**Hand-over after the customer visit: corded robotic pool cleaner**

The customer sells pool equipment to home owners and wants a robot that cleans the floor, walls and waterline of private pools up to 12 x 6 m and 4 m deep. Owners are tired of brushing by hand. It is the top of their range: a premium product, though the price still has to stand up in a shop. Volume is 40,000 a year.

What it must do:
- Cover the floor of the largest pool once in under 45 minutes, taking up dirt over a lane at least 200 mm wide.
- Climb the walls and scrub at the waterline.
- Move at least 14 m³ of water an hour, and hold back leaves, sand and silt down to 70 micron.
- Hold 4 litres of debris, up to 4 kg wet. The owner empties it without tools.

What it must fit:
- The customer's poolside box: 30 V DC, 150 W, 5 A.
- Their floating cable: 18 m long, 7 mm thick, two power cores and one data core, no swivel.
- Storage space of 480 x 460 x 330 mm (length, width, height).
- One person's arms: under 10 kg dry, without cable.

How it is treated:
- IP68 at 4 m, in chlorinated or salt water, with sand about, and left in full sun.
- Lifted out by hand with water and debris still inside: 200 N. The water must run out as it is lifted.
- Hauled in by its cable: 100 N.
- Any catch or button gets pushed with 50 N.

Dealers repair it with a screwdriver, so wearing parts must come off without damage.

The maker is a plastics moulder with a hand assembly line. Their moulds take at most four side slides, and they have no gluing station.

# The design

**What the pool asks of the robot**

The largest floor is 72 m². A 230 mm mouth at 10.7 m/min covers it in 72 / (0.23 x 10.7) = 29 minutes, which leaves a third of the 45 minutes for turns and overlap. On a wall the robot must carry its own weight, so it should weigh almost nothing under water. At the waterline part of it comes out and gets heavy. The hard loads come from people: 200 N on the handle, 100 N on the cable and 50 N on the catch.

**Tracks or wheels**

Four wheels would be cheaper. With 138 mm wheels on a 290 mm wheelbase, 152 mm of belly lies open between them, and its skids must run only 10 mm above the floor for the suction to work. On the edge of a step the belly would ground. Two tracks 41 mm wide close that gap, and rails on the side frames back them between the wheels. They also carry power to the front, where the brush needs it.

Each track is an endless TPU moulding with 49 cleats. A tensioner would be one more wet mechanism, so the loop is moulded 0.57% short instead: (41 x 3 + 3 x 2.3) mm² x 45 MPa x 0.00575 = 34 N. The rated pull of 55 N takes half of itself from the slack run, so about 6 N remains there while the TPU is new. The 86 N peak takes 43 N and slackens it, so the loop must be moulded shorter, with creep allowed for.

**Pump beside the filter**

From the pump motor's foot to the outlet grille is 229 mm, and the canister with its cover is 204 mm high. Stacked, they miss the 330 mm limit by 100 mm. So the pump stands upright at the rear, and the canister reaches round it with a notch of 55 mm radius. Water enters behind the brush, rises through a duct and a silicone flap into the canister, passes the mesh and leaves upward through the lid. That jet also presses the tracks on the wall.

The three-bladed propeller is 64 mm across with a 48 mm pitch. On the 27 V that the cable leaves of 30, it turns at about 2,520 rpm and would move 48 mm x 42/s x 30.8 cm² = 22 m³/h without slip. I expect about 14.4. The motor gives 0.28 N m, or 74 W at the shaft.

**Two filters, one lift**

A 150 micron basket nests in a 60 micron one, so leaves don't blind the fine mesh. The coarse basket holds about 4.3 litres: 297 cm² mean plan x 15.5 cm, less 0.3 for the inlet riser. Both frames are PP, moulded over five woven panels each, which needs no glue. The lid is clear PC and opens to 99.5 degrees, and the canister lifts straight out.

**Keeping 4 m of water out**

All three motors and the board share one PP-GF30 housing with 3 mm walls and outside ribs. Its base closes from below on a 3 mm O-ring in a 2.3 mm groove, held by 14 screws. Water pressure pushes the base home, so it doesn't load the screws. Three rotating shafts pass the wall, each through a twin-lip nitrile seal. The pump's seal sits in a turned brass carrier pressed on the motor's pilot, which keeps it in line with the shaft and leads heat into the water.

**Torque at the tracks**

Each bought gearmotor gives 1.2 N m at 100 rpm. An 18-tooth pinion drives a 66-tooth ring inside the rear wheel, for 4.4 N m before losses. I rate it at 3.5 N m, which is 55 N at the track's 63.7 mm pitch radius. The brush takes an estimated 0.8 N m of that and leaves 42 N. Half the dry weight is 39 N, so at the waterline the motors aren't sure to hold up the robot itself, let alone the water inside it. Brush torque and weight must be measured, and the gearing set by them.

At the 5.5 N m peak the pinion's teeth push with 118 N. The pinion overhangs two 6800 bearings set 17.5 mm apart, so the outer one carries 118 x 48.5 / 17.5 = 327 N, against 840 N static. A loose sintered coupler passes torque only and keeps this load off the gearmotor.

**A brush without its own motor**

A third gearmotor would need another seal and more current. Instead a 30-tooth gear on the front wheel drives each brush half through a 17-tooth idler to 15 teeth, at twice wheel speed. The blades then move at 255 mm/s over a floor that passes at 178, so they scrub. The idler is PBT-GF30 between two acetal gears, which avoids acetal on acetal.

There is no slip clutch. In a jam each mesh sees 5.5 N m / 22.5 mm = 244 N, and the idler's post up to about 450 N, so eight spokes tie that post into the frame. The brush gear's teeth reach about 244 / (12 x 1.5 x 0.29) = 47 MPa. That is high for acetal, even though the controller limits each track motor to 1.2 A. This holds the wheel to 4.4 x 1.2 / 0.9 = 5.9 N m before losses, or about 5.5 after them. A fatigue sum for repeated jams must show how far to widen the gear or lower the limit.

**Weight in water, and in the hand**

Two foam floats of 207 cm³ each trim the robot to an estimated 3 to 4.5 N under water. The handle is at the nose, so the rear wall hangs lowest when the robot is lifted. Four of the seven rubber drain valves are there, and three are in the floor.

**The cable**

It enters through a flexible TPU sleeve, bends on a 21 mm radius and is gripped between teeth on the tub's wall and a screwed clamp. The clamp should hold about 250 N, so a pull stops there and not at the plug. The sleeve's axis lies 66 mm ahead of the tub, so 100 N upward on its holder makes 6.6 N m, or about 330 N on a screw over the 20 mm between them.

Inside the block every lead has a service loop, so it can be plugged in with the base lying beside the housing.

**How it is made**

At 40,000 a year, moulds pay for nearly every plastic piece. Most walls are 2.5 to 3 mm thick, with 0.75 to 1 degree of draft on most faces. The tub needs all four slides. The opaque outer covers are ASA, the loaded tub and frames PP-GF30, and wet bushes HDPE. Drive shafts are turned from 316 stainless and ground where bearings and seals run. Motors, bearings, seals, connector, gland, lamp and screws are bought.

**Assembly and repair**

The motor block is built and leak-tested first, then screwed into the tub. Cable, brush and floats follow, then the finished top with shell, canister and lid. Side frames, gears, wheels and tracks go on from outside. The snapped side covers have barbs that all face down, where a blade frees them, so a dealer reaches tracks and bushes without opening the block.

**Check against the brief**

- Size: met, 436 x 413 x 298 mm in 480 x 460 x 330.
- Mass: met by estimate, about 8 kg; to be weighed.
- Lane: met, 230 mm mouth for 200. The brush's middle support leaves a strip of about 12 mm unscrubbed.
- Floor in 45 minutes: 29 without overlap; to be tested.
- Walls and waterline: to be tested on the wall, missed at the waterline. At 14.4 m³/h through a 66 mm bore the jet gives 4 kg/s x 1.17 m/s = 4.7 N, so 3 to 4.5 N of weight needs a friction of 0.64 to 0.96. With the brush's axis at the waterline, half of its 412 cm³ hangs in air and adds 2 N, and the shell's nose, the handle and the tracks' front ends add more. Even 5 to 6.5 N needs 1.06 to 1.38, which wet tracks can't be trusted to give. This is the tightest point. Bigger floats must carry more of the robot, which must still sink; their size follows from weighing it at the waterline.
- Flow of 14 m³/h: to be tested; 14.4 expected.
- Debris: volume met, 4.3 litres; lifting 4 kg by the cover's clasps to be tested.
- 70 micron: met by the 60 micron mesh, missed for the water that slips past. About 300 mm² of joints and vents stay open beside the inlet's 3,900 mm², so at least 7% goes round the filter, and more as it clogs. The joints have no seals: silicone lips pressed in without glue must close them. The vents must still pass air, because air caught under the shell could float the robot; the shell's two of 3 mm let at least 14 / 3,900 = 0.4% past, so each vent needs a valve that shuts under suction.
- Emptying without tools: met; button, lid, canister and clasps open by hand.
- Supply: met. Pump 3.3 A x 27 V = 89 W and tracks 2 x 0.9 A x 24 V = 43 W make 132 W, or about 147 W from the box with the cable's 3 V drop, and the controller throttles the pump when the tracks draw more.
- Cable and box: met; from the middle of a long side the farthest corner is 8.5 m away and 4 m down, which leaves 5.5 m of the 18 to reach the box. Without a swivel the cable can twist, so the controller must count its turns and undo them, which isn't shown yet.
- IP68 at 4 m: to be tested on every block. The plug's hood and gland are closed after that; how to test them, also at a dealer's, must be worked out.
- Handle 200 N, cable 100 N, catch 50 N, and draining: to be tested.
- Chlorine, salt, sand and sun: to be tested. Nitrile seals and wet plastic bushes will wear first. The carrier's C360 brass can lose its zinc in salt water, so a resistant brass must replace it.
- Repair by screwdriver: met for tracks, wheels and axle bushes, and for the brush, which slides out once the side frames are unscrewed; missed for the shaft seals, which are pressed in and spoilt when they are prised out. So dealers get a leak-tested motor block in exchange: it unscrews whole, and they couldn't test a new seal for 4 m of water.
- Four slides, no glue: met; the tub takes four, and no joint is glued.
- Price: not costed.

**Still to be drawn**

The model that follows lacks these changes, and all hold up its release:

1. Weigh a prototype in water, size its foam, set its gearing and let it climb.
2. Seal the joints round the filter, fit the vents' valves and measure what still leaks with a full basket.
3. Shorten the tracks, relieve the brush gear and change the brass.

design.py (build123d, millimetres) builds the pieces and their assembly, and ends with product, the parts list, where each made piece names the folder of its shop programs. Its other words: bodies: what moves as one, the first standing still; joins: how the copies of a body hold; joints: a tree, each at 0 in the pose drawn; after: joints that move first; holds_by: the pair that keeps a setting, or hand, or load; flexible: thin and springy; stops: copies that meet at the end of a range; couples: gears, screws, belts and cables; rolls: how it runs on the floor; springs: their two ends; cables: drawn only; order: each copy with the way it comes from, and how far; show: about six seconds of the product at work; comes_out: pulls right out; along: threaded on before the wire is fixed; limbs: a latch, tab or flap that bends as part of its piece; carries: the load of its use; yearly: how many are made in a year; spec: the ratings, loads, sizes and flows of such a product; drives: what moves each axis; tools: tool points with their payload. Part 1 of 4:

FILE: design.py
"""Corded, tracked robotic pool cleaner: x along the brush, the nose toward -y, z up."""

import functools
import math

from build123d import *


RIGHT, LEFT = -1, 1  # the robot's sides, as the sign of x
SIDES = (RIGHT, LEFT)

# Mouldings
WALL, STOUT_WALL, RIB = 2.5, 3, 2
DRAFT, FINE_DRAFT = 1, 0.75
SEAM = 0.4  # between neighbouring covers
PLAY = 0.3  # on the diameter of wet plain bearings
BOSS, PILOT, CLEAR = 8.5, 3.2, 4.5  # for 4 mm thread-forming screws
SMALL_BOSS, SMALL_PILOT, SMALL_CLEAR = 6.6, 2.4, 3.4  # for 3 mm screws
PILOT_DEPTH = 11

# Tracks
AXLE_Y, AXLE_Z = 145, 69
TRACK_X, TRACK_WIDTH = 159, 41
TRACK_INNER, TRACK_OUTER = 62.5, 65.5  # radii of the band; the cleats reach the floor
TRACK_PITCH, WHEEL_TEETH, TRACK_TEETH = 10, 40, 98  # a cleat on every second tooth
TRACK_GRIP = 1.4  # by which each end of the loop is moulded short of its wheel
CLEAT_BASE, CLEAT_TOP, CLEAT_BEVEL = 6, 3.4, 5
TRACK_TOOTH_BASE, TRACK_TOOTH_TOP, TRACK_TOOTH_HEIGHT = 6.4, 4.6, 2.6
GUIDE_X, GUIDE_WIDTH = TRACK_X + TRACK_WIDTH / 2, 3  # the rib that keeps the track in the wheels' grooves

# Wheels and wet gears
WHEEL_X, WHEEL_WIDTH, WHEEL_ROOT, WHEEL_WEB = 160, 36, 59.5, 14
HUB_BORE = 22  # at the outer end; wheels and bushes are drafted alike
MODULE, BACKLASH, GEAR_WIDTH, GEAR_X = 1.5, 0.3, 12, 161
RING_TEETH, PINION_TEETH, HUB_TEETH, IDLER_TEETH, BRUSH_TEETH = 66, 18, 30, 17, 15
DRIVE_Z = AXLE_Z + MODULE * (RING_TEETH - PINION_TEETH) / 2
IDLER_POST, BRUSH_JOURNAL, BRUSH_BUSH, BRUSH_SQUARE, SQUARE_DEPTH = 9, 14, 18, 9.5, 10.5

# Side frames and their covers; heights are measured outward from the frame's inner face
FRAME_X, FRAME_RADIUS, FRAME_RIM = 148, 64, 10
STUB, STUB_SHOULDER, STUB_END, AXLE_FLANGE = 17, 11.5, 48.3, 32
FRAME_RIBS = (-50, -11, 0, 11, 50)  # heights of the ribs that run from axle to axle
IDLER_RIBS, IDLER_RIB = (0, 55, 100, 145, 180, 235, 280, 325), 2.2  # angles and thickness of the spokes round the idler's post
FRAME_SCREWS = ((-105, 40), (-105, 110), (95, 40), (95, 110), (AXLE_Y, 40))  # y, z
FRAME_PILOTS, SPIGOT = FRAME_SCREWS[3:], 1  # two bosses enter the frame and set the mesh of pinion and wheel
COVER_RADIUS, COVER_EDGE, COVER_CROWN, COVER_FIELD, FIELD_DEPTH = 61, 49.5, 58.5, 26, 0.8
COVER_POST_Y, COVER_HOOK_AT, COVER_HOOK_WIDTH, BARB = 55, ((30, -20), (73, 20)), 14, 1.5

# Brush
BRUSH_Y, BRUSH_Z, BRUSH_RADIUS = -176, 45, 45.7  # the floor bends the blades by the difference, and one row always bears
CORE_X, CORE_END, CORE_RADIUS = 3, 147.4, 23
MAT_START, MAT_LENGTH, MAT_RADIUS, MAT_GRIP, MAT_HOLE, MAT_HOLE_AT = 2, 135, 26, 0.5, 3.5, (35, 100)
BLADE_ROWS, BLADE_PITCH, BLADE_LEAD, BLADE_ROOT, BLADE_TIP, BLADE = 18, 57, 5, 46, 35, 2.2
SUPPORT_SCREW_Y, CORE_VENT, CORE_VENT_RADIUS, CORE_VENTS = 16, 4.5, 15.8, 8

# Skin, as rows of (z, half width, nose y, bow of the nose, corner); the roof rises toward the rear
SKIN = ((78, 207, -218, 8, 40), (108, 203, -210, 9, 40), (133, 196, -203, 15, 41), (150, 179, -196, 23, 41), (168, 159, -189, 29, 44), (193, 146, -177, 29, 44),
        (223, 137, -158, 22, 46), (248, 128, -142, 22, 48), (263, 118, -124, 23, 52), (271, 95, -102, 23, 56), (276, 48, -78, 18, 56), (277, 4, -62, 5, 45))
ROOF_SLOPE, ROOF_FROM, ROOF_TO = 0.04, 188, 273
# The scoop behind the handle, in the same rows, lying on its back
SCOOP = ((-245, 103, 125, 2, 22), (-215, 102, 131, 2, 22), (-185, 101, 137, 2, 22), (-155, 98, 143, 2, 24), (-134, 91, 152, 3, 28), (-122, 77, 166, 4, 32), (-118, 58, 182, 4, 36), (-117, 38, 196, 4, 36))
TAIL_CENTRE, TAIL = -223, ((438, 70), (430, 145), (423, 168), (411, 200), (403, 245), (400, 310))  # radius and z of the bowed rear face
SKIRT_Z = 145
SKIRT_EDGE = ((0, 90), (55, 90), (92, 92), (126, 101), (142, 110), (156, 122), (167, 136), (178, SKIRT_Z))  # x, z
SLEEVE_NOTCH = ((-84, 86), (-124, 126), (-150, 131), (-170, 137))  # x, z
BAND_TOP, SHELL_TOP, SHELL_WALL, RECESS = 250, 253, 2.9, 3
BAND_LOW = ((-205, 139), (-185, 155), (-166, 162), (-104, 170), (0, 181), (90, 194), (131, 213), (146, 233), (154, BAND_TOP))  # y, z
BAND_HIGH = ((-200, 174), (-181, 181), (-164, 186), (-138, 189), (-88, 192), (12, 201), (66, 208), (94, 213), (111, 221), (124, 233), (134, 250), (137, 264))
SHELL_RIM = ((-160, 208), (-120, 207), (-85, 207), (-46, 210), (4, 216), (46, 222), (81, 228), (101, 236), (111, 246), (114, SHELL_TOP))
LID_EDGE = ((-112, 180), (-109, 212), (-98, 232), (-82, 244), (-58, 250), (20, 255), (140, 258))
OPENING, OPENING_CORNER = ((112, 132), (112, 104), (127, 74), (127, -129)), 14  # x, y of the filter bay's mouth
LINER_X, LINER_RADIUS, LINER_TOP, LINER_UPSTAND, LINER_LIP_Y, LINER_LIP_Z = 119, 396, SHELL_TOP + WALL, 14, -112, 207.3
HANDLE_END = ((88, -226), (101.5, -172), (101.5, -132))  # x, y of the seam
HANDLE_LOW = ((-107, 158.8), (0, 148.5), (107, 158.8))  # x, z of its bowed lower edge
BADGE_WIDTH, BADGE_Z, BADGE_DEPTH = 110, 100, 0.6
HANDLE_SCREW, HANDLE_SEAT, EAR = (109.5, -165.5), 158, 5
FINGER_Y, FINGER_BOW, RIDGE_Y, RIDGE_Z, RIDGE_BOW, RIDGE_SLOPE = -169, 600, -181, 187.5, 300, 0.85  # the handle's back
BAND_TABS = ((148.5, -70, 167), (142.5, 45, 178))  # x, y and the tip's z
PANE_SCREWS, PANE_SEAT, PANE_LUG = ((132, -88, 208), (130.5, 5, 217)), 4.3, 8.5  # x, y and the seat's z
PANE_RIB_Y, NOSE_RIB_Y, NOSE_RIB_DEPTH, UPSTAND_RIB_X, PIP, PIP_Y = (-88, 5, 74), (-128, -140), 3, (-45, 0, 45), 6, -64
ARCH_SCREW, LINER_SCREW = (90, 157), (100, 139)
AIR_VENT, AIR_VENT_AT = 3, (25, 155)  # the air leaves the shell here as the robot sinks
SHELL_SCREW_X, SHELL_SCREW_Y, SLOT_SCREW_Y, SHELL_THREAD_Z = 142.3, -119, 21, 165  # a driver reaches them between tub and frames
LID_REAR, LID_REAR_RADIUS, ARCH_FRONT, ARCH_RADIUS = 155, 440, 158, 400
LID_NOSE_Z, LID_RIB_X, LID_RIB_FRONT, LID_RIB_REAR, LID_RIB_DEPTH = 220, 97, -132, 96, 4
HINGE_X, HINGE_Y, HINGE_Z, HINGE_EYE, HINGE_WIDTH, HINGE_PIN = 60, 141, 271.5, 4.2, 12, 4
LEAF_SCREW_X, LEAF_SCREW_Y, LEAF_Z = 10, 116, 266
LID_SWING = 99.5
OUTLET_BORE, OUTLET_MOUND, OUTLET_Z, OUTLET_TILT = 66, 47, 284.5, 9

# Latch
LATCH_Y, LATCH_Z, LATCH_WIDTH, LATCH_SWING = -135.5, 226, 63, 10
BUTTON_CENTRE, BUTTON_RADIUS, BUTTON_REAR, BUTTON_FRONT, BUTTON_CORNER, BUTTON = (-91, 204), 65, -105, -145.5, 18, 2
BUTTON_PEG, BUTTON_PEGS, BUTTON_PEG_Z = 3, ((17, -116), (22, -133)), 240
BUTTON_ROOM = 3  # behind the button, which swings back as it sinks
LATCH_NOSE, TAB_Y, TAB_Z = (-157.5, 221), -141.5, 185
CATCH_Z, CATCH_WIDTH, CATCH_HEIGHT, HOOK_Y = 200, 32, 8, -131.5
CARRIER_Z, CARRIER_SCREW, SPRING_Y, SPRING_LENGTH = 243, (54, -112), -113, 15

# Chassis tub
TUB_X, TUB_FRONT, TUB_REAR, TUB_BOTTOM, TUB_TOP = 136.5, -126.5, 194, 16, SKIRT_Z
FLOOR_Z = TUB_BOTTOM + STOUT_WALL
LEDGE, LEDGE_STEP = 3.2, -150  # the flange that closes the shell from below; ahead of the step it lies inside the skirt
CLOSE = 0.15  # the play of the joints round the pump's suction side
DECK_FRONT, DECK_Z, DECK, DECK_RIBS = -202, 92, 3.6, (20, 50, 80, 110)
INLET_Y, INLET_WIDTH, INLET_DEPTH, DUCT_WIDTH, DUCT_DEPTH = -77, 230, 38, 147, 35
INLET_SCREW, INLET_PLATE_Z = (104, 28), TUB_BOTTOM - WALL
LIP, LIP_Z, LIP_WIDTH, LIP_FLANGE, LIP_STUD, LIP_STUD_X, SKID_Z = 1.2, 4, 220, (192, 10), 4, (-80, -40, 0, 40, 80), 10
VALVE_X, VALVE_Y, VALVE_STEM, VALVE_DISC, VALVE_PORT, VALVE_PORT_RADIUS = (-55, 0, 55), -15, 5, 40, 10, 12
REAR_VALVE_X, REAR_VALVE_Z = (-78, -27, 27, 78), 44  # at the lowest edge of the robot as it hangs by its handle
FLOAT_Y, FLOAT_LENGTH, FLOAT = -111.5, 227, ((138, 0), (149, 0), (149, 18), (146, 21), (140, 32), (135, 49), (126.5, 58), (121, 58), (121, 24), (138, 9))

# Cable entry
CABLE = 7
SLEEVE_X, SLEEVE_Y, SLEEVE_Z, SLEEVE_HEIGHT, SLEEVE_FOOT, SLEEVE_TOP, SLEEVE_NECK = -135, -193, 120, 62, 24, 20.5, 16
CABLE_BEND, SLEEVE_WAIST, SLEEVE_END = 3 * CABLE, 4, -5.5  # the cable starts its bend at the waist of the sleeve's bore
SLEEVE_SLOTS, SLEEVE_SLOT = (14, 29, 43), 4
HOLDER_HEIGHT, HOLDER_Y, HOLDER_SCREWS = 23.5, -127, ((-103, 108), (-122, 128))  # screws: x, z
CABLE_PORT = (-122, 107)  # x, z
CLAMP_Y, CLAMP_SCREW_Z, CLAMP_TEETH, CLAMP_TOOTH, CLAMP_GAP, HOLDER_FLANGE = -55, 10, (-13, -7.5, 7.5, 13), 1.5, 5, 4

# Sealed motor block
BLOCK_Z, BAR_X, BAR_HALF, BAR_TOP, TOWER_HALF, TOWER_TOP, BLOCK_CORNER = 33, 116, 27, 143, 41, 165, 12
PUMP_Y, FLANGE, FLANGE_THICK, CORD, GROOVE_WIDTH, GROOVE_DEPTH = 84, 12, 4, 3, 4, 2.3
SEAL_X, SEAL_Y, SEAL_STEM = BAR_X + 2, BAR_HALF + 2, TOWER_HALF + 2  # the O-ring's centre line
FLANGE_SCREWS = ((27, AXLE_Y + SEAL_Y + 7), (82, AXLE_Y + SEAL_Y + 7), (SEAL_X + 6.5, AXLE_Y + 19), (SEAL_X + 6.5, AXLE_Y - 19), (76, AXLE_Y - SEAL_Y - 7), (SEAL_STEM + 7, 88), (24, PUMP_Y - SEAL_STEM - 7))
BLOCK_FEET = ((100, AXLE_Y + SEAL_Y + 6), (SEAL_STEM + 7, 62))
SEAL_CORNER, BASE_LIP, NIB, NIB_GAP = 12, 3, 2.4, 2.8  # the O-ring's least radius, the lip that locates the housing, and the nibs that keep the ring in its groove
SHAFT, JOURNAL, SEAL_LAND, SEAL_SEAT, SEAL_WIDTH, BEARING_WIDTH = 8, 10, 9.97, 19, 7, 5  # seats for 6800 bearings and 10 x 19 x 7 seals
BEARING_X, SEAT_THROAT, SNAP_RING, SNAP_BORE, SNAP_GROOVE, SNAP_GAP = (BAR_X, 133.5), 16, 1, 16.1, 19.6, 5  # groove for a snap ring SB 19
GEARMOTOR_X, GEARMOTOR, GEARMOTOR_LENGTH, GEARMOTOR_PCD, GEARMOTOR_PILOT, GEARMOTOR_SHAFT = 90, 36, 78, 28, 22, 6
BRACKET_Z, BRACKET_SCREW, BRACKET = 127, (102, 15), 4
COUPLER_X, COUPLER, COUPLER_LENGTH, COUPLER_PLAY, TAIL_X, TAIL_LENGTH, FLAT = 92.3, 12, 22, 0.1, 105.5, 9, 2.5  # FLAT: from the axis of a 6 mm shaft
COLLAR, CROSS_PIN, CROSS_HOLE, CROSS_PIN_LENGTH, CROSS_PIN_X, SHAFT_END, LEAD_IN = 12, 4, 4.1, 16, 154, 167, 3
PUMP_MOTOR, PUMP_MOTOR_LENGTH, PUMP_PCD, PUMP_PILOT, PUMP_FACE, PUMP_PLATE, TOWER_SCREW = 58, 95, 40, 22, 147, 2, 29
SEAL_TUBE_FOOT, SEAL_TUBE_NECK, SEAL_TUBE_STEP, SEAL_TUBE_LENGTH, PUMP_SEAL_SEAT = 30, 28, 22, 33, 24  # the seal carrier, with a seat for an 8 x 24 x 7 seal
SEAL_TUBE_CORD, SEAL_TUBE_GROOVE, SEAL_TUBE_GROOVE_Z, SEAL_TUBE_GROOVE_WIDTH = 2.5, 26, 17, 3.3
IMPELLER, IMPELLER_Z, IMPELLER_HUB, IMPELLER_SHAFT, IMPELLER_SEAT = 64, 200, 13, 6, 17
IMPELLER_BLADES, IMPELLER_PITCH, IMPELLER_SWEEP = 3, 48, 90
CAGE, CAGE_Z, SHROUD_Z, SHROUD_TOP, GUIDE_KEY, GUIDE_TOP = 94, 175, 198, 228, 4, 281.3
GUIDE_SCREW_RADIUS, GUIDE_SCREW_ANGLES, GUIDE_BOSS = 45, (45, 135), 9.5
LAMP_AT, LAMP_Z, LAMP, LAMP_PITCH, LAMP_THREAD, LAMP_TAPPED, LAMP_DRILLED = (72, 124.5), 182.5, 8, 0.75, 12, 13.5, 15
BLOCK_RIBS, BLOCK_RIB_DEPTH = (-100, -55, 0, 55, 100), 8
PLUG_X, PLUG_SPAN, HOOD_SCREW, COLLAR_STEP, HOOD_Z, HOOD_HEIGHT = -76, 12, 25, 151, 152.6, 30
BOARD_LENGTH, BOARD_WIDTH, BOARD, BOARD_Z = 160, 46, 1.6, 40
BOARD_SCREWS = [(x, y) for x in (-75, 0, 75) for y in (-18, 18)]
BOARD_PLUGS = {"J1": (-58, 0), "J2": (-15, 15), "J3": (15, 15), "J4": (58, -4), "J5": (16, -17)}  # supply, right and left track, pump, lamp

# Filter canister
BASKET_Y, BASKET_Z, BASKET_TOP, BASKET_TAPER = -15, 44, 207.5, 2.5
BASKET_WIDTH, BASKET_DEPTH, BASKET_CORNER, BASKET_RIM, BASKET_NEST = 223, 203, 22, 4.5, 6
NOTCH_RADIUS, NOTCH_CORNER, FLOOR_MESH, FLOOR_MESH_Y = 55, 18, (190, 65), -52  # the canister reaches round the pump
COARSE_Z, RISER_TOP, MESH, MESH_BORDER, MESH_MARGIN = 52, 105, 0.5, 4, 3
REAR_MESH_INSET, REAR_BAR, REAR_BAR_X = 12, 3, (16, 43, 70)  # the rear panel and the bars between its windows
CLASP_BACKING = 15  # by which the window under a clasp's shelf stops short
CLASP_BAR_Y = 12  # from a clasp to the two ribbed bars that keep its shelf from twisting
FLAP, FLAP_SWING, FLAP_PEG, FLAP_PEG_X, FLAP_PEG_Y = 1.5, 70, 3, (-55, 0, 55), INLET_Y - DUCT_DEPTH / 2 + 3
CAP_Z, CAP_TOP, TROUGH_Z, TROUGH_WIDTH, TROUGH_REAR = BASKET_TOP + RIB, 248, 218, 176, -36
CLASP_Z, CLASP_WIDTH, GRIP_Y, GRIP_SCREW_X, VENT = 187, 28, -68, 70, (60, 0)
THUMB_RIBS, THUMB_TOP = range(-31, -15, 3), 221
CLASP_X, CLASP_RAKE, CLASP_ROOM = BASKET_WIDTH / 2 + BASKET_RIM + PLAY, 5, 0.15  # the barb's back rises to its tip, so that the load can't cam it off the shelf
SEAT_Z = BASKET_TOP - RIB  # the canister's rim lies on the liner's deck


# ---------------------------------------------------------------- drawing aids

def lean(height, draft=DRAFT):
    return abs(height) * math.tan(math.radians(draft))


def polar(radius, degrees, z=0):
    return Vector(radius * math.cos(math.radians(degrees)), radius * math.sin(math.radians(degrees)), z)


def both(points):
    """Points and their twins across x = 0."""
    return [(side * p[0], *p[1:]) for p in points for side in SIDES]


def corners(x, y, about=0):
    return both([(x, about - y), (x, about + y)])


def outline(points):
    """A face in XY through (x, y) or (x, y, corner radius)."""
    area = sum(a[0] * b[1] - a[1] * b[0] for a, b in zip(points, [*points[1:], points[0]]))
    face = Face(Wire.make_polygon([(p[0], p[1], 0) for p in (points if area > 0 else points[::-1])]))
    for x, y, radius in (p for p in points if len(p) > 2 and p[2] > 0):
        face = face.fillet_2d(radius, [face.vertices().sort_by_distance((x, y, 0))[0]])
    return face


def panel(x0, x1, y0, y1, radius=0):
    return outline([(x0, y0, radius), (x1, y0, radius), (x1, y1, radius), (x0, y1, radius)])


def prism(face, z0, z1, draft=0):
    """The face at z0, drawn out to z1 and narrowing by the draft."""
    solid = Solid.extrude(face, (0, 0, abs(z1 - z0)))
    if draft:
        solid = solid.draft([f for f in solid.faces() if abs(f.normal_at().Z) < 0.5], Plane.XY, draft)
    return Pos(0, 0, z0) * (solid if z1 > z0 else solid.mirror(Plane.XY))


def brick(x0, x1, y0, y1, z0, z1):
    return Solid.make_box(abs(x1 - x0), abs(y1 - y0), abs(z1 - z0), Plane((min(x0, x1), min(y0, y1), min(z0, z1))))


def pad(x0, x1, y0, y1, root, tip, radius=0, draft=FINE_DRAFT):
    """A drafted block that has these sizes at its tip."""
    more = lean(tip - root, draft)
    return prism(panel(min(x0, x1) - more, max(x0, x1) + more, min(y0, y1) - more, max(y0, y1) + more, radius and radius + more), root, tip, draft)


def peg(d, root, tip, at=(0, 0), draft=FINE_DRAFT):
    """A boss or a cored hole along z that has the diameter d at its tip."""
    plane = Plane((at[0], at[1], root), x_dir=(1, 0, 0), z_dir=(0, 0, tip - root))
    if draft:
        return Solid.make_cone(d / 2 + lean(tip - root, draft), d / 2, abs(tip - root), plane)
    return Solid.make_cylinder(d / 2, abs(tip - root), plane)


def rod(d, z0, z1, at=(0, 0)):
    return peg(d, z0, z1, at, 0)


def turned(profile, at=(0, 0)):
    """A solid about z from (radius, z) or (radius, z, corner radius)."""
    return Pos(*at) * Solid.revolve(Plane.XZ * outline(profile), 360, Axis.Z)


def pilot(d, mouth, bottom, at=(0, 0)):
    """A screw's cored hole with its lead-in."""
    way, wide = math.copysign(1, bottom - mouth), d / 2 + lean(min(abs(bottom - mouth), PILOT_DEPTH) / 2, FINE_DRAFT)
    return turned([(0, mouth), (wide + 0.5, mouth), (wide, mouth + way * 0.5), (wide - lean(bottom - mouth, FINE_DRAFT), bottom), (0, bottom)], at)


def along_x(solid):
    """What was drawn in (y, z) and drawn out along x."""
    return Plane.YZ * solid


def along_y(solid):
    """What was drawn in (x, z) and drawn out toward -y."""
    return Plane.XZ * solid


def sided(solid):
    return [solid, solid.mirror(Plane.YZ)]


def around(solid, count, start=0):
    return [solid.rotate(Axis.Z, start + 360 * k / count) for k in range(count)]


def oblong(profile):
    """A face in (radius, z) carried round both axles."""
    face = Pos(AXLE_Y, 0) * (Plane.YZ * profile)
    half = [Solid.revolve(face, 180, Axis((AXLE_Y, 0, 0), (0, 0, -1))), Solid.extrude(face, (-2 * AXLE_Y, 0, 0))]
    return half[0].fuse(half[1], *(s.rotate(Axis.Z, 180) for s in half)).clean()


def gear_outline(teeth, grow, z, inner):
    """Involute teeth of 20 degrees, one of them on +x; with inner, the room inside a ring gear."""
    pitch = MODULE * teeth / 2
    base = pitch * math.cos(math.radians(20))
    root, tip = (pitch - MODULE, pitch + 1.25 * MODULE) if inner else (pitch - 1.25 * MODULE, pitch + MODULE)
    involute = lambda r: math.tan(a := math.acos(min(base / r, 1))) - a
    width = math.pi * MODULE / 2 + (BACKLASH if inner else -BACKLASH) / 2
    half = lambda r: math.degrees(width / 2 / pitch + involute(pitch) - involute(r) + grow / r)
    radii, edges = (root, pitch, tip), []
    for k in range(teeth):
        up, down = ([polar(r + grow, 360 * k / teeth + way * half(r), z) for r in radii[::-way]] for way in (-1, 1))
        edges += [Edge.make_three_point_arc(*up), Edge.make_line(up[2], down[0]), Edge.make_three_point_arc(*down),
                  Edge.make_line(down[2], polar(root + grow, 360 * (k + 1) / teeth - half(root), z))]
    return Wire(edges)


def gear(teeth, wide, narrow, inner=False):
    """Drafted teeth between two heights."""
    less = lean(narrow - wide, FINE_DRAFT)
    return Solid.make_loft([gear_outline(teeth, less / 2, wide, inner), gear_outline(teeth, -less / 2, narrow, inner)], ruled=True)


def blend(rows, t):
    """The cubic B-spline through the first and the last row that the others guide; t counts rows."""
    rows = [[2 * a - b for a, b in zip(rows[0], rows[1])], *rows, [2 * a - b for a, b in zip(rows[-1], rows[-2])]]
    k = max(0, min(int(t), len(rows) - 4))
    f = t - k
    weights = ((1 - f) ** 3, 3 * f ** 3 - 6 * f * f + 4, -3 * f ** 3 + 3 * f * f + 3 * f + 1, f ** 3)
    return [sum(w * row[i] for w, row in zip(weights, rows[k:])) / 6 for i in range(len(rows[0]))]


def sculpted(rows, depth, back, slope):
    """A smooth body through U-shaped rings that run back to y = back, sunk by depth along its normals."""
    def point(s, t):
        z, half, nose, bow, corner = blend(rows, s)
        flat, shoulder = 1 - corner / 170, nose + bow + 2.5 * corner
        ring = [(0, nose), (half * flat / 2, nose + bow * flat ** 2 / 4), (half * flat, nose + bow * flat ** 2), (half, nose + bow),
                (half, nose + bow + corner), (half, shoulder), (half, (shoulder + back) / 2), (half, back)]
        x, y = blend([(-x, y) for x, y in ring[:0:-1]] + ring, 7 + t)
        rise = min(max((z - ROOF_FROM) / (ROOF_TO - ROOF_FROM), 0), 1)
        return Vector(x, y, z + slope * y * rise * rise * (3 - 2 * rise))

    last, wires = len(rows) - 1, []
    for s in (k / 2 for k in range(2 * last + 1)):
        points = []
        for t in (k / 2 for k in range(-14, 15)):
            normal = (point(s, t + 0.01) - point(s, t - 0.01)).cross(point(s + 0.01, t) - point(s - 0.01, t)).normalized()
            sink = Vector(0, 0, 1) if s == last else Vector(normal.X, normal.Y * (abs(t) < 7), normal.Z * (s > 0))
            points.append(point(s, t) - sink * depth)
        wires.append(Wire([Edge.make_spline(points, parameters=list(range(len(points)))), Edge.make_line(points[-1], points[0])]))
    return Solid.make_loft(wires)


# ---------------------------------------------------------------- the skin and the regions that cut it

@functools.cache
def skin(depth):
    return sculpted(SKIN, depth, 240 + depth, ROOF_SLOPE)


@functools.cache
def scoop(depth):
    return sculpted(SCOOP, -depth, 340, 0).rotate(Axis.X, 180)


@functools.cache
def hull(depth):
    """The skin, closed by the bowed rear face."""
    line = Edge.make_spline([(radius - depth, TAIL_CENTRE, z) for radius, z in TAIL])
    ends = [line @ 1, (0, TAIL_CENTRE, TAIL[-1][1]), (0, TAIL_CENTRE, TAIL[0][1]), line @ 0]
    face = Face(Wire([line, *Wire.make_polygon(ends, close=False).edges()]))
    return skin(depth) & Solid.revolve(face, 180, Axis((0, TAIL_CENTRE, 0), (0, 0, 1))).fuse(brick(-250, 250, TAIL_CENTRE - 20, TAIL_CENTRE + 1, 70, 310))


@functools.cache
def skin_wall():
    return skin(0) - skin(WALL)


@functools.cache
def above(line, lift=0):
    """All that lies over a line of the side view, which runs level beyond its ends; lift moves the line along its normal."""
    curve = Edge.make_spline([(*p, 0) for p in line])
    points = [(curve @ (k / 40)) + Vector(0, 0, 1).cross(curve % (k / 40)) * lift for k in range(41)]
    first, last = points[0], points[-1] + curve % 1 * ((line[-1][1] + lift - points[-1].Y) / (curve % 1).Y if (curve % 1).Y > 0.5 else 0)
    points = [p for p in points[:-1] if (p - last).length > 3 and p.Y < last.Y] + [last]
    rest = Wire.make_polygon([last, (300, last.Y), (300, 400), (-300, 400), (-300, first.Y), first], close=False)
    return along_x(Solid.extrude(Pos(0, 0, -260) * Face(Wire([Edge.make_spline(points), *rest.edges()])), (0, 0, 520)))


@functools.cache
def under_skirt(lift=0):
    """All that lies under the shell's lower edge."""
    edge = Edge.make_spline([(x, z + lift, 0) for x, z in [(-x, z) for x, z in SKIRT_EDGE[:0:-1]] + list(SKIRT_EDGE)])
    level = SKIRT_Z + lift
    rest = Wire.make_polygon([edge @ 1, (260, level), (260, 0), (-260, 0), (-260, level), edge @ 0], close=False)
    nose = along_y(Solid.extrude(Face(Wire([edge, *rest.edges()])), (0, 0, 300)))
    notch = outline([(x, z + lift) for x, z in SLEEVE_NOTCH] + [(SLEEVE_NOTCH[-1][0], 60), (SLEEVE_NOTCH[0][0], 60)])
    return nose.fuse(brick(-260, 260, 0, 300, 0, level), along_y(prism(notch, 160, 300))).clean()


def roof(x, y, depth):
    """The height of the skin over a point."""
    return max(p.Z for p, _ in skin(depth).find_intersection_points(Axis((x, y, 0), (0, 0, 1))))


def handle_span(gap):
    return prism(outline([(x + gap, y) for x, y in HANDLE_END] + [(-x - gap, y) for x, y in HANDLE_END[::-1]]), 130, 215, FINE_DRAFT)


def handle_wells(depth):
    x, y = HANDLE_SCREW
    ear = pad(x - 16 - depth, x + 7 + depth, y - 7 - depth, y + 7 + depth, 215, HANDLE_SEAT - depth, 2 + depth)
    return sided(ear + pad(x - 15 - depth, HANDLE_END[-1][0] + 0.5 + depth, y - 25, y, 215, HANDLE_SEAT - depth))


def band_tabs(play):
    return [pad(x - RIB / 2 - play, x + RIB / 2 + play, y - 7 - play, y + 7 + play, z + 35, z) for x, y, z in BAND_TABS]


def sleeve_room():
    return peg(SLEEVE_FOOT + 2.6, 175, 118, (SLEEVE_X, SLEEVE_Y))


def catch_pocket(mouth=140):
    """The blind pocket in the scoop's wall that takes the latch's hook."""
    return along_y(pad(-CATCH_WIDTH / 2 - 1, CATCH_WIDTH / 2 + 1, CATCH_Z - CATCH_HEIGHT, CATCH_Z, mouth, -HOOK_Y - 0.6))


@functools.cache
def shell_body(depth):
    """The shell as a solid, sunk by depth; above the band's lower edge it steps in to take band, panes and lid."""
    stepped = hull(depth) - (above(BAND_LOW, -depth) - hull(RECESS + depth))
    return stepped - above(SHELL_RIM, -depth) - scoop(depth) - handle_wells(depth)


@functools.cache
def lid_body(depth):
    mound = [(0, OUTLET_Z - 16), (OUTLET_MOUND + 20 - depth / 2, OUTLET_Z - 16), (OUTLET_MOUND - depth / 3, OUTLET_Z - depth, 6 - depth), (0, OUTLET_Z - depth)]
    return skin(depth) + turned(mound, (0, PUMP_Y))


def lid_notch(more=0):
    x = HANDLE_END[-1][0] + more
    return along_y(prism(outline([(-x - 1, 170), (x + 1, 170), (x - 2, LID_NOSE_Z + more, 4), (2 - x, LID_NOSE_Z + more, 4)]), 125, 230))


def button_plan(more):
    half, radius = LATCH_WIDTH / 2 + more, BUTTON_CORNER + more
    return outline([(-half, -175), (half, -175), (half, BUTTON_REAR + more, radius), (-half, BUTTON_REAR + more, radius)])


def button_drum(radius):
    return along_x(rod(2 * radius, -LATCH_WIDTH, LATCH_WIDTH, BUTTON_CENTRE))


def button_z(y, radius):
    return BUTTON_CENTRE[1] + math.sqrt(radius ** 2 - (y - BUTTON_CENTRE[0]) ** 2)


def pin_hole(d, y, z, x0=-120, x1=120):
    return along_x(rod(d, x0, x1, (y, z)))


# ---------------------------------------------------------------- shell, bands and lid

SLOT_SCREWS = corners(SHELL_SCREW_X, SLOT_SCREW_Y, AXLE_Y)
SHELL_SCREWS = both([(SHELL_SCREW_X, SHELL_SCREW_Y)]) + SLOT_SCREWS


def make_shell():
    with BuildPart() as shell:
        add(shell_body(0) - under_skirt())
        add(shell_body(SHELL_WALL), mode=Mode.SUBTRACT)
        # mouth of the filter bay
        add(prism(liner_plan(-CLOSE), LINER_TOP, CATCH_Z + 2, FINE_DRAFT), mode=Mode.SUBTRACT)
        # the box behind the latch's pocket, which shuts it off from the pump's suction
        half = CATCH_WIDTH / 2 + 1 + RIB
        add(pad(-half, half, HOOK_Y - 6, HOOK_Y + 0.4 + RIB, CATCH_Z + 5.5, CATCH_Z - CATCH_HEIGHT - RIB) & shell_body(SHELL_WALL / 2))
        # badge field under the scoop
        field = along_y(prism(panel(-BADGE_WIDTH / 2, BADGE_WIDTH / 2, BADGE_Z, BADGE_Z + 60, 18), 190, 230))
        add(field - skin(BADGE_DEPTH), mode=Mode.SUBTRACT)
        # bosses that stand on the tub's ledge and on the slot covers
        for at in SHELL_SCREWS:
            foot = TUB_TOP + RIB * (at in SLOT_SCREWS)
            add(peg(BOSS + 0.5, 240, foot, at) & shell_body(SHELL_WALL / 2))
            add([peg(CLEAR + 0.5, foot, SHELL_THREAD_Z, at), pilot(PILOT, SHELL_THREAD_Z, 196, at) & shell_body(SHELL_WALL)], mode=Mode.SUBTRACT)
        # seats for the panes' lugs
        add([rod(6.2, z - PANE_SEAT, z, (x, y)) for x, y, z in both(PANE_SCREWS)])
        holes = [catch_pocket(), sleeve_room()]
        holes += [rod(CLEAR, HANDLE_SEAT - 4, HANDLE_SEAT + 1, at) for at in both([HANDLE_SCREW])]
        holes += [rod(CLEAR, SHELL_TOP - 4, SHELL_TOP + 1, at) for at in both([ARCH_SCREW, LINER_SCREW])]
        holes += [rod(AIR_VENT, SHELL_TOP - 4, SHELL_TOP + 1, at) for at in both([AIR_VENT_AT])]
        holes += [rod(SMALL_CLEAR, z - 5, z + 1, (x, y)) for x, y, z in both(PANE_SCREWS)]
        holes += [slot for tab in band_tabs(0.2) for slot in sided(tab)]
        add(holes, mode=Mode.SUBTRACT)
    return shell.part


@functools.cache
def band_region():
    return above(BAND_LOW, 0.2) - above(BAND_HIGH) - brick(-270, 270, 0, 310, BAND_TOP - 0.1, 410)


@functools.cache
def make_left_band():
    with BuildPart() as band:
        add(skin_wall() & (band_region() & brick(60, 200, -220, 170, 130, 260)) - handle_span(SEAM))
        # tabs that drop into the shell's slots, and the boss that clamps the handle's ear
        for stud in (*band_tabs(0), peg(BOSS - 0.5, 195, HANDLE_SEAT + EAR, HANDLE_SCREW)):
            add(stud & skin(1.2) - above(BAND_HIGH))
        add(pilot(PILOT, HANDLE_SEAT + EAR, HANDLE_SEAT + 19, HANDLE_SCREW), mode=Mode.SUBTRACT)
    return band.part


def make_right_band():
    with BuildPart() as band:
        add(make_left_band())
        mirror(about=Plane.YZ, mode=Mode.REPLACE)
    return band.part


def over_handle_edge():
    low = Edge.make_three_point_arc(*HANDLE_LOW)
    (right, _), _, (left, _) = HANDLE_LOW
    return along_y(prism(Face(Wire([low, *Wire.make_polygon([low @ 1, (left, 230), (right, 230), low @ 0], close=False).edges()])), 130, 230))


def handle_back(depth):
    """All that lies ahead of the bowed finger wall and under the ridge that slopes down to it, sunk by depth."""
    ridge = [(RIDGE_BOW + run, RIDGE_Z - 1.3 * depth + RIDGE_SLOPE * run) for run in (30, -25)]
    under_ridge = Pos(0, RIDGE_Y + RIDGE_BOW) * turned([(ridge[1][0], 140), (ridge[0][0], 140), *ridge])
    return under_ridge - peg(2 * (FINGER_BOW + depth), 215, 139, (0, FINGER_Y + FINGER_BOW), DRAFT)


def make_handle():
    x, y = HANDLE_SCREW
    end, foot = HANDLE_END[-1][0], HANDLE_SEAT + 0.4
    with BuildPart() as handle:
        add(skin_wall() & ((over_handle_edge() & handle_span(0)) - above(BAND_HIGH)))
        # behind the face: a channel, open below, with ribs and end webs
        hollow = handle_back(SHELL_WALL) - above(BAND_HIGH, -SHELL_WALL) - [pad(x - 0.8, x + 0.8, -200, -150, 195, foot + 0.5) for x in range(-75, 76, 30)]
        channel = (handle_back(0) & pad(4 - end, end - 4, -200, -150, 195, foot)) - hollow
        webs = sided(pad(end - 4.3, end + 1, y - 25, y + 20, 195, HANDLE_SEAT) & handle_span(0) & handle_back(0))
        for web in (channel, *webs):
            add(web & skin(1.2) - above(BAND_HIGH))
        # ears
        add(sided(prism(outline([(end - 2, y - 6), (x + 6, y - 6, 3), (x + 6, y + 5, 3), (end - 2, y + 5)]), HANDLE_SEAT, HANDLE_SEAT + EAR, FINE_DRAFT)))
        add([rod(CLEAR, HANDLE_SEAT, HANDLE_SEAT + EAR, at) for at in both([HANDLE_SCREW])], mode=Mode.SUBTRACT)
    return handle.part


def make_rear_arch():
    with BuildPart() as arch:
        add((hull(0) - hull(WALL)) & brick(-150, 150, 120, 200, BAND_TOP + 0.1, 300))
        add(peg(2 * ARCH_RADIUS, 300, 245, (0, ARCH_FRONT - ARCH_RADIUS)), mode=Mode.SUBTRACT)
        for at in both([ARCH_SCREW]):
            add(peg(BOSS, 290, LINER_TOP, at) & skin(1.2))
            add(pilot(PILOT, LINER_TOP, roof(*at, WALL) - 0.5, at), mode=Mode.SUBTRACT)
    return arch.part


def liner_plan(depth):
    """The bay's mouth, sunk by depth; its forward part is drawn wider by what the draft takes down to the shell's rim."""
    (x0, y0), (x1, y1), (x2, y2), (x3, y3) = OPENING
    rear, front = PLAY + depth, PLAY + depth - 0.5
    side = [(x0 - rear, y0 - rear, OPENING_CORNER - rear), (x1 - rear, y1 - rear / 4, OPENING_CORNER + rear), (x2 - front, y2 - front / 4, OPENING_CORNER - front), (x3 - front, y3 + front, OPENING_CORNER - front)]
    return outline(side + [(-x, y, r) for x, y, r in side[::-1]])


GUIDE_SCREWS = [(p.X, PUMP_Y + p.Y) for p in (polar(GUIDE_SCREW_RADIUS, angle) for angle in GUIDE_SCREW_ANGLES)]


def liner_pilots():
    return [pilot(PILOT, SHELL_TOP, SHELL_TOP + PILOT_DEPTH - 1, at) for at in both([LINER_SCREW])] + [pilot(PILOT, SEAT_Z + GUIDE_BOSS, SEAT_Z - 0.8, at) for at in GUIDE_SCREWS]


def make_bay_liner():
    """The dark lining of the filter bay. Its deck closes the pump's suction side round canister and pump, and its shelf carries the forks of the lid's hinges."""
    foot, under = LINER_TOP - 1, SEAT_Z - WALL
    cheek = outline([(HINGE_Y - HINGE_EYE - 3, foot), (HINGE_Y + HINGE_EYE - 0.2, foot),
                     (HINGE_Y + HINGE_EYE - 0.5, HINGE_Z + HINGE_EYE, HINGE_EYE - 0.6), (HINGE_Y - HINGE_EYE + 0.2, HINGE_Z + HINGE_EYE, HINGE_EYE - 0.6)])
    nose = brick(-150, 150, -150, LINER_LIP_Y, under, LINER_LIP_Z + RIB)
    with BuildPart() as liner:
        with BuildSketch(Plane.XY.offset(SHELL_TOP)):
            with Locations((0, TAIL_CENTRE)):
                Circle(LINER_RADIUS)
            add(panel(-LINER_X, LINER_X, SHELL_RIM[-1][0], 200), mode=Mode.INTERSECT)
            with Locations(*both([ARCH_SCREW])):
                Circle(CLEAR / 2, mode=Mode.SUBTRACT)
            with Locations(*both([AIR_VENT_AT])):
                Circle(AIR_VENT / 2, mode=Mode.SUBTRACT)
        extrude(amount=WALL)
        # wall, and the lip that lies on the shell's rim at the front
        add([prism(liner_plan(0), LINER_TOP, under, FINE_DRAFT) - (above(SHELL_RIM) - nose), prism(liner_plan(-RIB), LINER_LIP_Z, LINER_LIP_Z + RIB) & nose])
        add(prism(liner_plan(RIB), LINER_TOP, SEAT_Z, FINE_DRAFT), mode=Mode.SUBTRACT)
        # the deck's openings for canister, clasps, pump and lamp
        clasps = brick(-CLASP_X - 2.8, CLASP_X + 2.8, BASKET_Y - CLASP_WIDTH / 2 - 0.5, BASKET_Y + CLASP_WIDTH / 2 + 0.5, under, SEAT_Z)
        add([prism(basket_plan(-0.8), under, SEAT_Z), clasps, rod(2 * SHROUD + 3, under, SEAT_Z, (0, PUMP_Y)), rod(LAMP - 2, under, SEAT_Z, LAMP_AT)], mode=Mode.SUBTRACT)
        add([peg(BOSS, SEAT_Z - 1, SEAT_Z + GUIDE_BOSS, at) for at in GUIDE_SCREWS])
        # an upstand under the arch stiffens the shelf on which the open lid stands; two screws take the hinges' pull
        about, top, half = (0, TAIL_CENTRE), LINER_TOP + LINER_UPSTAND, ARCH_SCREW[0] - 7
        add((peg(2 * LINER_RADIUS - 1, foot, top, about) - peg(2 * (LINER_RADIUS - WALL), top, foot, about)) & pad(-half, half, 150, 200, foot, top))
        backs = [(x, TAIL_CENTRE + math.sqrt((LINER_RADIUS - WALL) ** 2 - x ** 2)) for x in UPSTAND_RIB_X]
        add([pad(x - 0.7, x + 0.7, y - 3, y + 1, foot, top - 1) for x, y in backs])
        add([peg(BOSS, foot, SHELL_TOP + PILOT_DEPTH + 1, at) for at in both([LINER_SCREW])])
        for side in SIDES:
            x = HINGE_X + side * (HINGE_WIDTH / 2 + PLAY + 1.8)
            add(sided(along_x(prism(cheek, x - 2, x + 2)) & pad(x - 1.5, x + 1.5, 125, 155, SHELL_TOP, HINGE_Z + 6)))
        add([pin_hole(HINGE_PIN - 0.06, HINGE_Y, HINGE_Z), *liner_pilots()], mode=Mode.SUBTRACT)
    return liner.part


@functools.cache
def make_left_pane():
    with BuildPart() as pane:
        add(skin_wall() & ((above(BAND_HIGH, 0.2) & brick(100, 170, -125, 134, 180, 270)) - above(LID_EDGE)))
        # three ribs bear on the shell's step
        for y in PANE_RIB_Y:
            add((brick(100, 170, y - 0.7, y + 0.7, 180, 240) & above(BAND_HIGH, 1)) - above(SHELL_RIM, -1) & skin(1.2) - skin(SHELL_WALL))
        for x, y, z in PANE_SCREWS:
            lug = along_x(pad(y - 2.9, y + 2.9, z + 0.1, z + PANE_LUG, 150, x - 3.1, 0.8, 0.55))
            add(lug & skin(1.2))
            add(rod(SMALL_PILOT, z - 1, z + PANE_LUG + 0.5, (x, y)), mode=Mode.SUBTRACT)
    return pane.part


def make_right_pane():
    with BuildPart() as pane:
        add(make_left_pane())
        mirror(about=Plane.YZ, mode=Mode.REPLACE)
    return pane.part


@functools.cache
def over_lid_edge(lift):
    return above(LID_EDGE, lift) & above(BAND_HIGH, lift) + brick(-260, 260, 0, 300, BAND_TOP, 400) - lid_notch(lift - SEAM)


def lid_plan():
    return rod(2 * LID_REAR_RADIUS, 170, 320, (0, LID_REAR - LID_REAR_RADIUS))


def make_lid():
    leaf_screws = both([(HINGE_X + side * LEAF_SCREW_X, LEAF_SCREW_Y) for side in SIDES])
    with BuildPart() as lid:
        add(lid_body(0) - lid_body(WALL))
        # raised rim round the latch, and the outlet's tube, which is cut off on a slant
        add(prism(Pos(0, BUTTON_ROOM) * button_plan(4.5), 210, 275, FINE_DRAFT) & skin(-2) - skin(1.2))
        mouth = Plane((0, PUMP_Y, OUTLET_Z + 7.5), z_dir=(0, -math.sin(math.radians(OUTLET_TILT)), math.cos(math.radians(OUTLET_TILT))))
        add(peg(OUTLET_BORE + 2 * WALL, OUTLET_Z - 1, OUTLET_Z + 16, (0, PUMP_Y), 2) - mouth * brick(-50, 50, -50, 50, 0, 30))
        add([peg(OUTLET_BORE, OUTLET_Z + 20, OUTLET_Z - 4, (0, PUMP_Y)), prism(Pos(0, BUTTON_ROOM) * button_plan(1.6), 275, 210, FINE_DRAFT)], mode=Mode.SUBTRACT)
        # ribs across the nose, beside the latch, and a pip on the crown
        for y in NOSE_RIB_Y:
            add(sided(pad(LATCH_WIDTH / 2 + 7, LID_RIB_X - 4, y - 0.5, y + 0.5, 265, 215, 0, 0.5) & skin(1.2) - skin(WALL + NOSE_RIB_DEPTH)))
        add(peg(PIP, roof(0, PIP_Y, 1.2), roof(0, PIP_Y, 0) + 0.6, (0, PIP_Y), 20))
        add(over_lid_edge(SEAM) & lid_plan(), mode=Mode.INTERSECT)
        # two ribs along the roof
        path = Edge.make_spline([(y, roof(LID_RIB_X, y, WALL), 0) for y in range(LID_RIB_FRONT, LID_RIB_REAR + 1, 12)])
        low, high = Pos(0, -LID_RIB_DEPTH) * path, Pos(0, 1) * path
        side = Face(Wire([low, Edge.make_line(low @ 1, high @ 1), high, Edge.make_line(high @ 0, low @ 0)]))
        add(sided(along_x(prism(side, LID_RIB_X - 2, LID_RIB_X + 2)) & pad(LID_RIB_X - 0.45, LID_RIB_X + 0.45, -160, 120, 290, 220, 0, 0.5)))
        # bosses for the hinge leaves, with their gussets, and for the latch carrier
        gusset = outline([(LEAF_SCREW_Y - 18, 280), (LEAF_SCREW_Y - 3, LEAF_Z + 0.5), (LEAF_SCREW_Y + 3, LEAF_Z + 0.5), (LEAF_SCREW_Y + 18, 280)])
        add([along_x(prism(gusset, x - 2, x + 2)) & pad(x - 0.7, x + 0.7, 90, 140, 285, LEAF_Z) & skin(1.2) for x, _ in leaf_screws])
        for at, seat in [(at, LEAF_Z) for at in leaf_screws] + [(at, CARRIER_Z) for at in both([CARRIER_SCREW])]:
            add(peg(SMALL_BOSS, 290, seat, at) & skin(1.2))
            add(pilot(SMALL_PILOT + 0.1, seat, roof(*at, WALL) - 0.5, at), mode=Mode.SUBTRACT)
    return lid.part


# ---------------------------------------------------------------- hinges and latch

def leaf_side():
    """The hinge leaf's side view, about its pin."""
    front, under = LEAF_SCREW_Y - HINGE_Y - 6, LEAF_Z - HINGE_Z - WALL
    foot = polar(HINGE_EYE, -60)
    eye = Edge.make_three_point_arc(foot, (HINGE_EYE, 0), (0, HINGE_EYE))
    return Face(Wire([eye, *Wire.make_polygon([eye @ 1, (front, 2), (front, under), (-6, under), foot], close=False).edges()]))


def make_hinge_leaf():
    """Origin on the pin: a channel whose two wings lie under bosses of the lid."""
    screw_y, top, half = LEAF_SCREW_Y - HINGE_Y, LEAF_Z - HINGE_Z, HINGE_WIDTH / 2 - 0.15
    with BuildPart() as leaf:
        with BuildSketch(Plane.XY.offset(top - WALL)):
            with Locations((0, screw_y + 3)):
                RectangleRounded(2 * LEAF_SCREW_X + 10, 18, 3)
            with Locations(*both([(LEAF_SCREW_X, screw_y)])):
                Circle(SMALL_CLEAR / 2, mode=Mode.SUBTRACT)
        extrude(amount=WALL)
        add(along_x(prism(leaf_side(), -HINGE_WIDTH, HINGE_WIDTH)) & pad(-half, half, screw_y - 5.5, 10, top - WALL, HINGE_EYE + 1))
        add([pad(WALL - half, half - WALL, screw_y - 3, -6, HINGE_EYE + 1, top, 1), pin_hole(HINGE_PIN + PLAY, 0, 0)], mode=Mode.SUBTRACT)
    return leaf.part


def swung(y, z):
    """Where a point of the lid lies on the latch when the button is pushed home."""
    p = Vector(0, y - LATCH_Y, z - LATCH_Z).rotate(Axis.X, LATCH_SWING)
    return LATCH_Y + p.Y, LATCH_Z + p.Z


CARRIER_FRONT = -120
SPRING_TOP = CARRIER_Z + SPRING_LENGTH


def button_pegs(d):
    return [rod(d, BUTTON_PEG_Z, 272, at) for at in both(BUTTON_PEGS)]


def latch_flank():
    """All that lies outside the drafted inner face of the left cheek."""
    return pad(LATCH_WIDTH / 2 - 1.6, 100, -165, -108, 272, 178)


def make_latch():
    seat, half = BUTTON_RADIUS - BUTTON, LATCH_WIDTH / 2
    nose_y, nose_z = LATCH_NOSE
    brow = (BUTTON_FRONT - 0.3, button_z(BUTTON_FRONT - 0.3, BUTTON_RADIUS))
    with BuildPart() as latch:
        # bed of the button
        add((button_drum(seat) - button_drum(seat - WALL)) & prism(button_plan(0), 230, 275) & brick(-half, half, BUTTON_FRONT - 1, 0, 200, 280))
        # nose and tab
        with BuildSketch(Plane.YZ):
            Polygon(brow, (nose_y, nose_z + 1), (nose_y + 0.6, nose_z), (nose_y + 3, nose_z), (brow[0] + 1.6, brow[1] - 4.4), (brow[0], brow[1] - 2.5), align=None)
        extrude(amount=half, both=True)
        blade = along_y(prism(outline([(-half, TAB_Z, 9), (half, TAB_Z, 9), (half, 245), (-half, 245)]), -TAB_Y - 4, -TAB_Y + 1))
        add(blade & pad(-40, 40, TAB_Y, TAB_Y + 2.2, 245, TAB_Z) & button_drum(seat - 1))
        # cheeks; the notch meets the carrier at rest and pushed home
        under = CARRIER_Z - WALL
        cheek = outline([(nose_y + 1, nose_z), (TAB_Y, 205), (TAB_Y + 2, 205), (LATCH_Y + 7, LATCH_Z - 2), (CARRIER_FRONT + 4, under - 4), (CARRIER_FRONT + 4, under),
                         (CARRIER_FRONT - 3, under), swung(CARRIER_FRONT - 2, CARRIER_Z), swung(CARRIER_FRONT + 2, CARRIER_Z), (CARRIER_FRONT - 1, button_z(CARRIER_FRONT - 1, seat - 1)),
                         (-132, button_z(-132, seat - 1)), (brow[0] + 1, brow[1] - 3)])
        add(sided(along_x(prism(cheek, half - 4, half)) & latch_flank()))
        # hook, with its lead-in below
        hook = outline([(TAB_Y + 1, CATCH_Z - 0.3), (HOOK_Y, CATCH_Z - 0.3), (HOOK_Y, CATCH_Z - 1.3), (TAB_Y + 2, CATCH_Z - 12), (TAB_Y + 1, CATCH_Z - 12)])
        add([along_x(prism(hook, x - 2, x + 2)) & pad(x - 1, x + 1, TAB_Y, HOOK_Y + 1, CATCH_Z, CATCH_Z - 13) for x in (-13, -4.5, 4.5, 13)])
        # spring seat
        add((peg(11, 270, SPRING_TOP, (0, SPRING_Y)) - peg(5, SPRING_TOP, 270, (0, SPRING_Y))) & button_drum(seat - 1))
        add([pin_hole(HINGE_PIN + PLAY, LATCH_Y, LATCH_Z), *button_pegs(BUTTON_PEG)], mode=Mode.SUBTRACT)
    return latch.part

def button_cap():
    return (button_drum(BUTTON_RADIUS) - button_drum(BUTTON_RADIUS - BUTTON)) & prism(button_plan(0.1), 230, 275, FINE_DRAFT) & pad(-40, 40, BUTTON_FRONT + 0.6, 0, 230, 275)


def make_button():
    under = BUTTON_RADIUS - BUTTON - WALL
    with BuildPart() as button:
        add(button_cap())
        # pegs through the latch, heat-staked under it
        add([pin & (button_drum(BUTTON_RADIUS - 1) - button_drum(under)) for pin in button_pegs(BUTTON_PEG - 0.1)])
        add([head & (button_drum(under) - button_drum(under - 0.9)) for head in button_pegs(BUTTON_PEG + 2)])
    return button.part


def carrier_arm():
    rear, under = CARRIER_SCREW[1] + 6, CARRIER_Z - WALL
    return outline([(rear, under + 1), (CARRIER_FRONT - 8, under + 1), (LATCH_Y - 7, LATCH_Z, 4.5), (LATCH_Y + 1, LATCH_Z - 7.5, 4.5), (rear, under - 3)])


def make_latch_carrier():
    x, y = CARRIER_SCREW
    inner, under = LATCH_WIDTH / 2 + PLAY, CARRIER_Z - WALL
    with BuildPart() as carrier:
        with BuildSketch(Plane.XY.offset(under)):
            with Locations((0, y)):
                RectangleRounded(2 * x + 12, 2 * (y - CARRIER_FRONT), 4)
            with Locations(*both([CARRIER_SCREW])):
                Circle(SMALL_CLEAR / 2, mode=Mode.SUBTRACT)
        extrude(amount=WALL)
        add(sided(along_x(prism(carrier_arm(), inner - 1, inner + 4)) & pad(inner + 0.2, inner + 3.1, -160, -90, CARRIER_Z, LATCH_Z - 9)))
        add([pad(6 - x, x - 6, y + 5.2, y + 7, under + 1, under - 6), peg(5.6, CARRIER_Z, CARRIER_Z + 6, (0, SPRING_Y))])
        add([peg(2.4, under, CARRIER_Z + 4.5, (0, SPRING_Y)), pin_hole(HINGE_PIN - 0.06, LATCH_Y, LATCH_Z)], mode=Mode.SUBTRACT)
    return carrier.part


SPRING_OUTER, SPRING_WIRE, SPRING_COILS, SPRING_FREE = 9, 0.8, 6, 21


def make_latch_spring():
    with BuildPart() as spring:
        with BuildSketch():
            Circle(SPRING_OUTER / 2)
            Circle(SPRING_OUTER / 2 - SPRING_WIRE, mode=Mode.SUBTRACT)
        extrude(amount=SPRING_LENGTH)
    return spring.part


# ---------------------------------------------------------------- tracks, wheels and gears; z points outward, y up

TRACK_RUN = 2 * (AXLE_Y - TRACK_GRIP)  # between the centres of the loop as it is moulded


def track_place(s):
    """The place s along the fitted track's pitch line from the top of a wheel; its y points out of the loop."""
    bend, run = WHEEL_TEETH * TRACK_PITCH / 2, 2 * AXLE_Y
    turn, s = divmod(s, bend + run)
    place = Pos(-TRACK_RUN / 2, 0) * Rot(0, 0, 180 * s / bend) if s < bend else Pos(((s - bend) / run - 0.5) * TRACK_RUN, 0) * Rot(0, 0, 180)
    return Rot(0, 0, 180 * turn) * place


def make_track():
    """As moulded, in TPU of 95 Shore A (45 MPa): the wheels stretch it by 0.6%, to 34 N, so that no run goes slack under the rated pull of 55 N."""
    guide = GUIDE_X - TRACK_X
    tip = TRACK_INNER - TRACK_TOOTH_HEIGHT
    tooth = prism(outline([(-TRACK_TOOTH_BASE / 2, TRACK_INNER + 0.5), (-TRACK_TOOTH_TOP / 2, tip), (TRACK_TOOTH_TOP / 2, tip), (TRACK_TOOTH_BASE / 2, TRACK_INNER + 0.5)]), 4, TRACK_WIDTH - 4)
    cleat = Solid.make_loft([Wire.make_polygon([(-w / 2, r, end), (w / 2, r, end), (w / 2, r, TRACK_WIDTH - end), (-w / 2, r, TRACK_WIDTH - end)])
                             for w, r, end in ((CLEAT_BASE + 0.6, TRACK_OUTER - 0.5, 0.1), (CLEAT_TOP, AXLE_Z, CLEAT_BEVEL))], ruled=True)
    with BuildPart() as track:
        with BuildSketch():
            SlotCenterToCenter(TRACK_RUN, 2 * TRACK_OUTER)
            SlotCenterToCenter(TRACK_RUN, 2 * TRACK_INNER, mode=Mode.SUBTRACT)
        extrude(amount=TRACK_WIDTH)
        with BuildSketch(Plane.XY.offset(guide)):
            SlotCenterToCenter(TRACK_RUN, 2 * TRACK_INNER + 1)
            SlotCenterToCenter(TRACK_RUN, 2 * tip + 0.6, mode=Mode.SUBTRACT)
        extrude(amount=GUIDE_WIDTH / 2, both=True)
        add([track_place(k * TRACK_PITCH) * tooth for k in range(TRACK_TEETH)])
        add([track_place(k * TRACK_PITCH) * cleat for k in range(1, TRACK_TEETH, 2)])
    return track.part


GROOVE_Z = GUIDE_X - WHEEL_X


@functools.cache
def wheel_blank():
    """Toothed rim with its groove, web, ribs and hub."""
    def teeth(z, less):
        steps = ((WHEEL_ROOT, -1.7), (TRACK_INNER, -0.9), (TRACK_INNER, 0.9), (WHEEL_ROOT, 1.7))
        return Wire.make_polygon([polar(r - less, 360 * (k + 0.5) / WHEEL_TEETH + math.degrees((s - math.copysign(less, s)) / r), z) for k in range(WHEEL_TEETH) for r, s in steps])

    half, rim, hub, bore = GUIDE_WIDTH / 2 + PLAY, WHEEL_ROOT - WALL, HUB_BORE / 2 + WALL, HUB_BORE / 2
    less = lean(WHEEL_WIDTH / 2, FINE_DRAFT)
    with BuildPart() as wheel:
        for start, end in ((GROOVE_Z - half, 0), (GROOVE_Z + half, WHEEL_WIDTH)):
            add(Solid.make_loft([teeth(start, 0), teeth(end, less)], ruled=True))
        add(rod(2 * WHEEL_ROOT - 0.5, GROOVE_Z - half, GROOVE_Z + half))
        for start, end in ((WHEEL_WEB, 0), (WHEEL_WEB + WALL, WHEEL_WIDTH)):
            more = lean(end - start, FINE_DRAFT)
            add(turned([(hub + more, start), (rim - more, start), (rim, end), (hub, end)]), mode=Mode.SUBTRACT)
        add(around(pad(hub - 1, rim + 0.8, -0.8, 0.8, WHEEL_WEB + 1, WHEEL_WIDTH - 3), 5, 90))
        add(turned([(0, 0), (bore - lean(WHEEL_WIDTH, FINE_DRAFT), 0), (bore, WHEEL_WIDTH - 0.6), (bore + 0.6, WHEEL_WIDTH), (0, WHEEL_WIDTH)]), mode=Mode.SUBTRACT)
    return wheel.part


def make_drive_wheel():
    ring = MODULE * RING_TEETH / 2 + 1.25 * MODULE + 2.2
    with BuildPart() as wheel:
        add(wheel_blank())
        # ring gear, with a gap on +y
        add(peg(2 * ring, WHEEL_WEB + 1, 1) - gear(RING_TEETH, 0, WHEEL_WEB + 1, inner=True).rotate(Axis.Z, 90))
        with BuildSketch(Plane.XY.offset(WHEEL_WEB)):
            with PolarLocations(34, 5, 126):
                Circle(12)
        extrude(amount=WALL, mode=Mode.SUBTRACT)
    return wheel.part


def make_front_wheel():
    root = MODULE * (HUB_TEETH / 2 - 1.25)
    with BuildPart() as wheel:
        add(wheel_blank())
        # hub gear, with a tooth on +y
        hollow = rod(HUB_BORE + 2, 0, WHEEL_WEB + 1)
        add(gear(HUB_TEETH, WHEEL_WEB + 1, 1).rotate(Axis.Z, 90) - hollow)
        add(turned([(HUB_BORE / 2 + WALL - 0.25, 0), (HUB_BORE / 2 + WALL, WHEEL_WEB), (root - WALL, WHEEL_WEB), (root - WALL + 0.25, 0)]), mode=Mode.SUBTRACT)
    return wheel.part


def make_axle_bush():
    """A sleeve over the frame's stub; its flange keeps the wheel on and rests in the side cover."""
    length, outer = STUB_END - STUB_SHOULDER, (HUB_BORE - PLAY) / 2
    taper = lean(length, FINE_DRAFT)
    with BuildPart() as bush:
        with BuildSketch(Plane.XZ):
            Polygon((STUB / 2 + taper + 0.08, 0.2), (outer - taper - 0.3, 0.2), (outer - taper, 0.5), (outer, length), (AXLE_FLANGE / 2, length), (AXLE_FLANGE / 2, length + WALL - 0.5), (AXLE_FLANGE / 2 - 0.5, length + WALL),
                    (CLEAR / 2, length + WALL), (CLEAR / 2, length), (STUB / 2 + 0.08, length), align=None)
        revolve(axis=Axis.Z)
    return bush.part
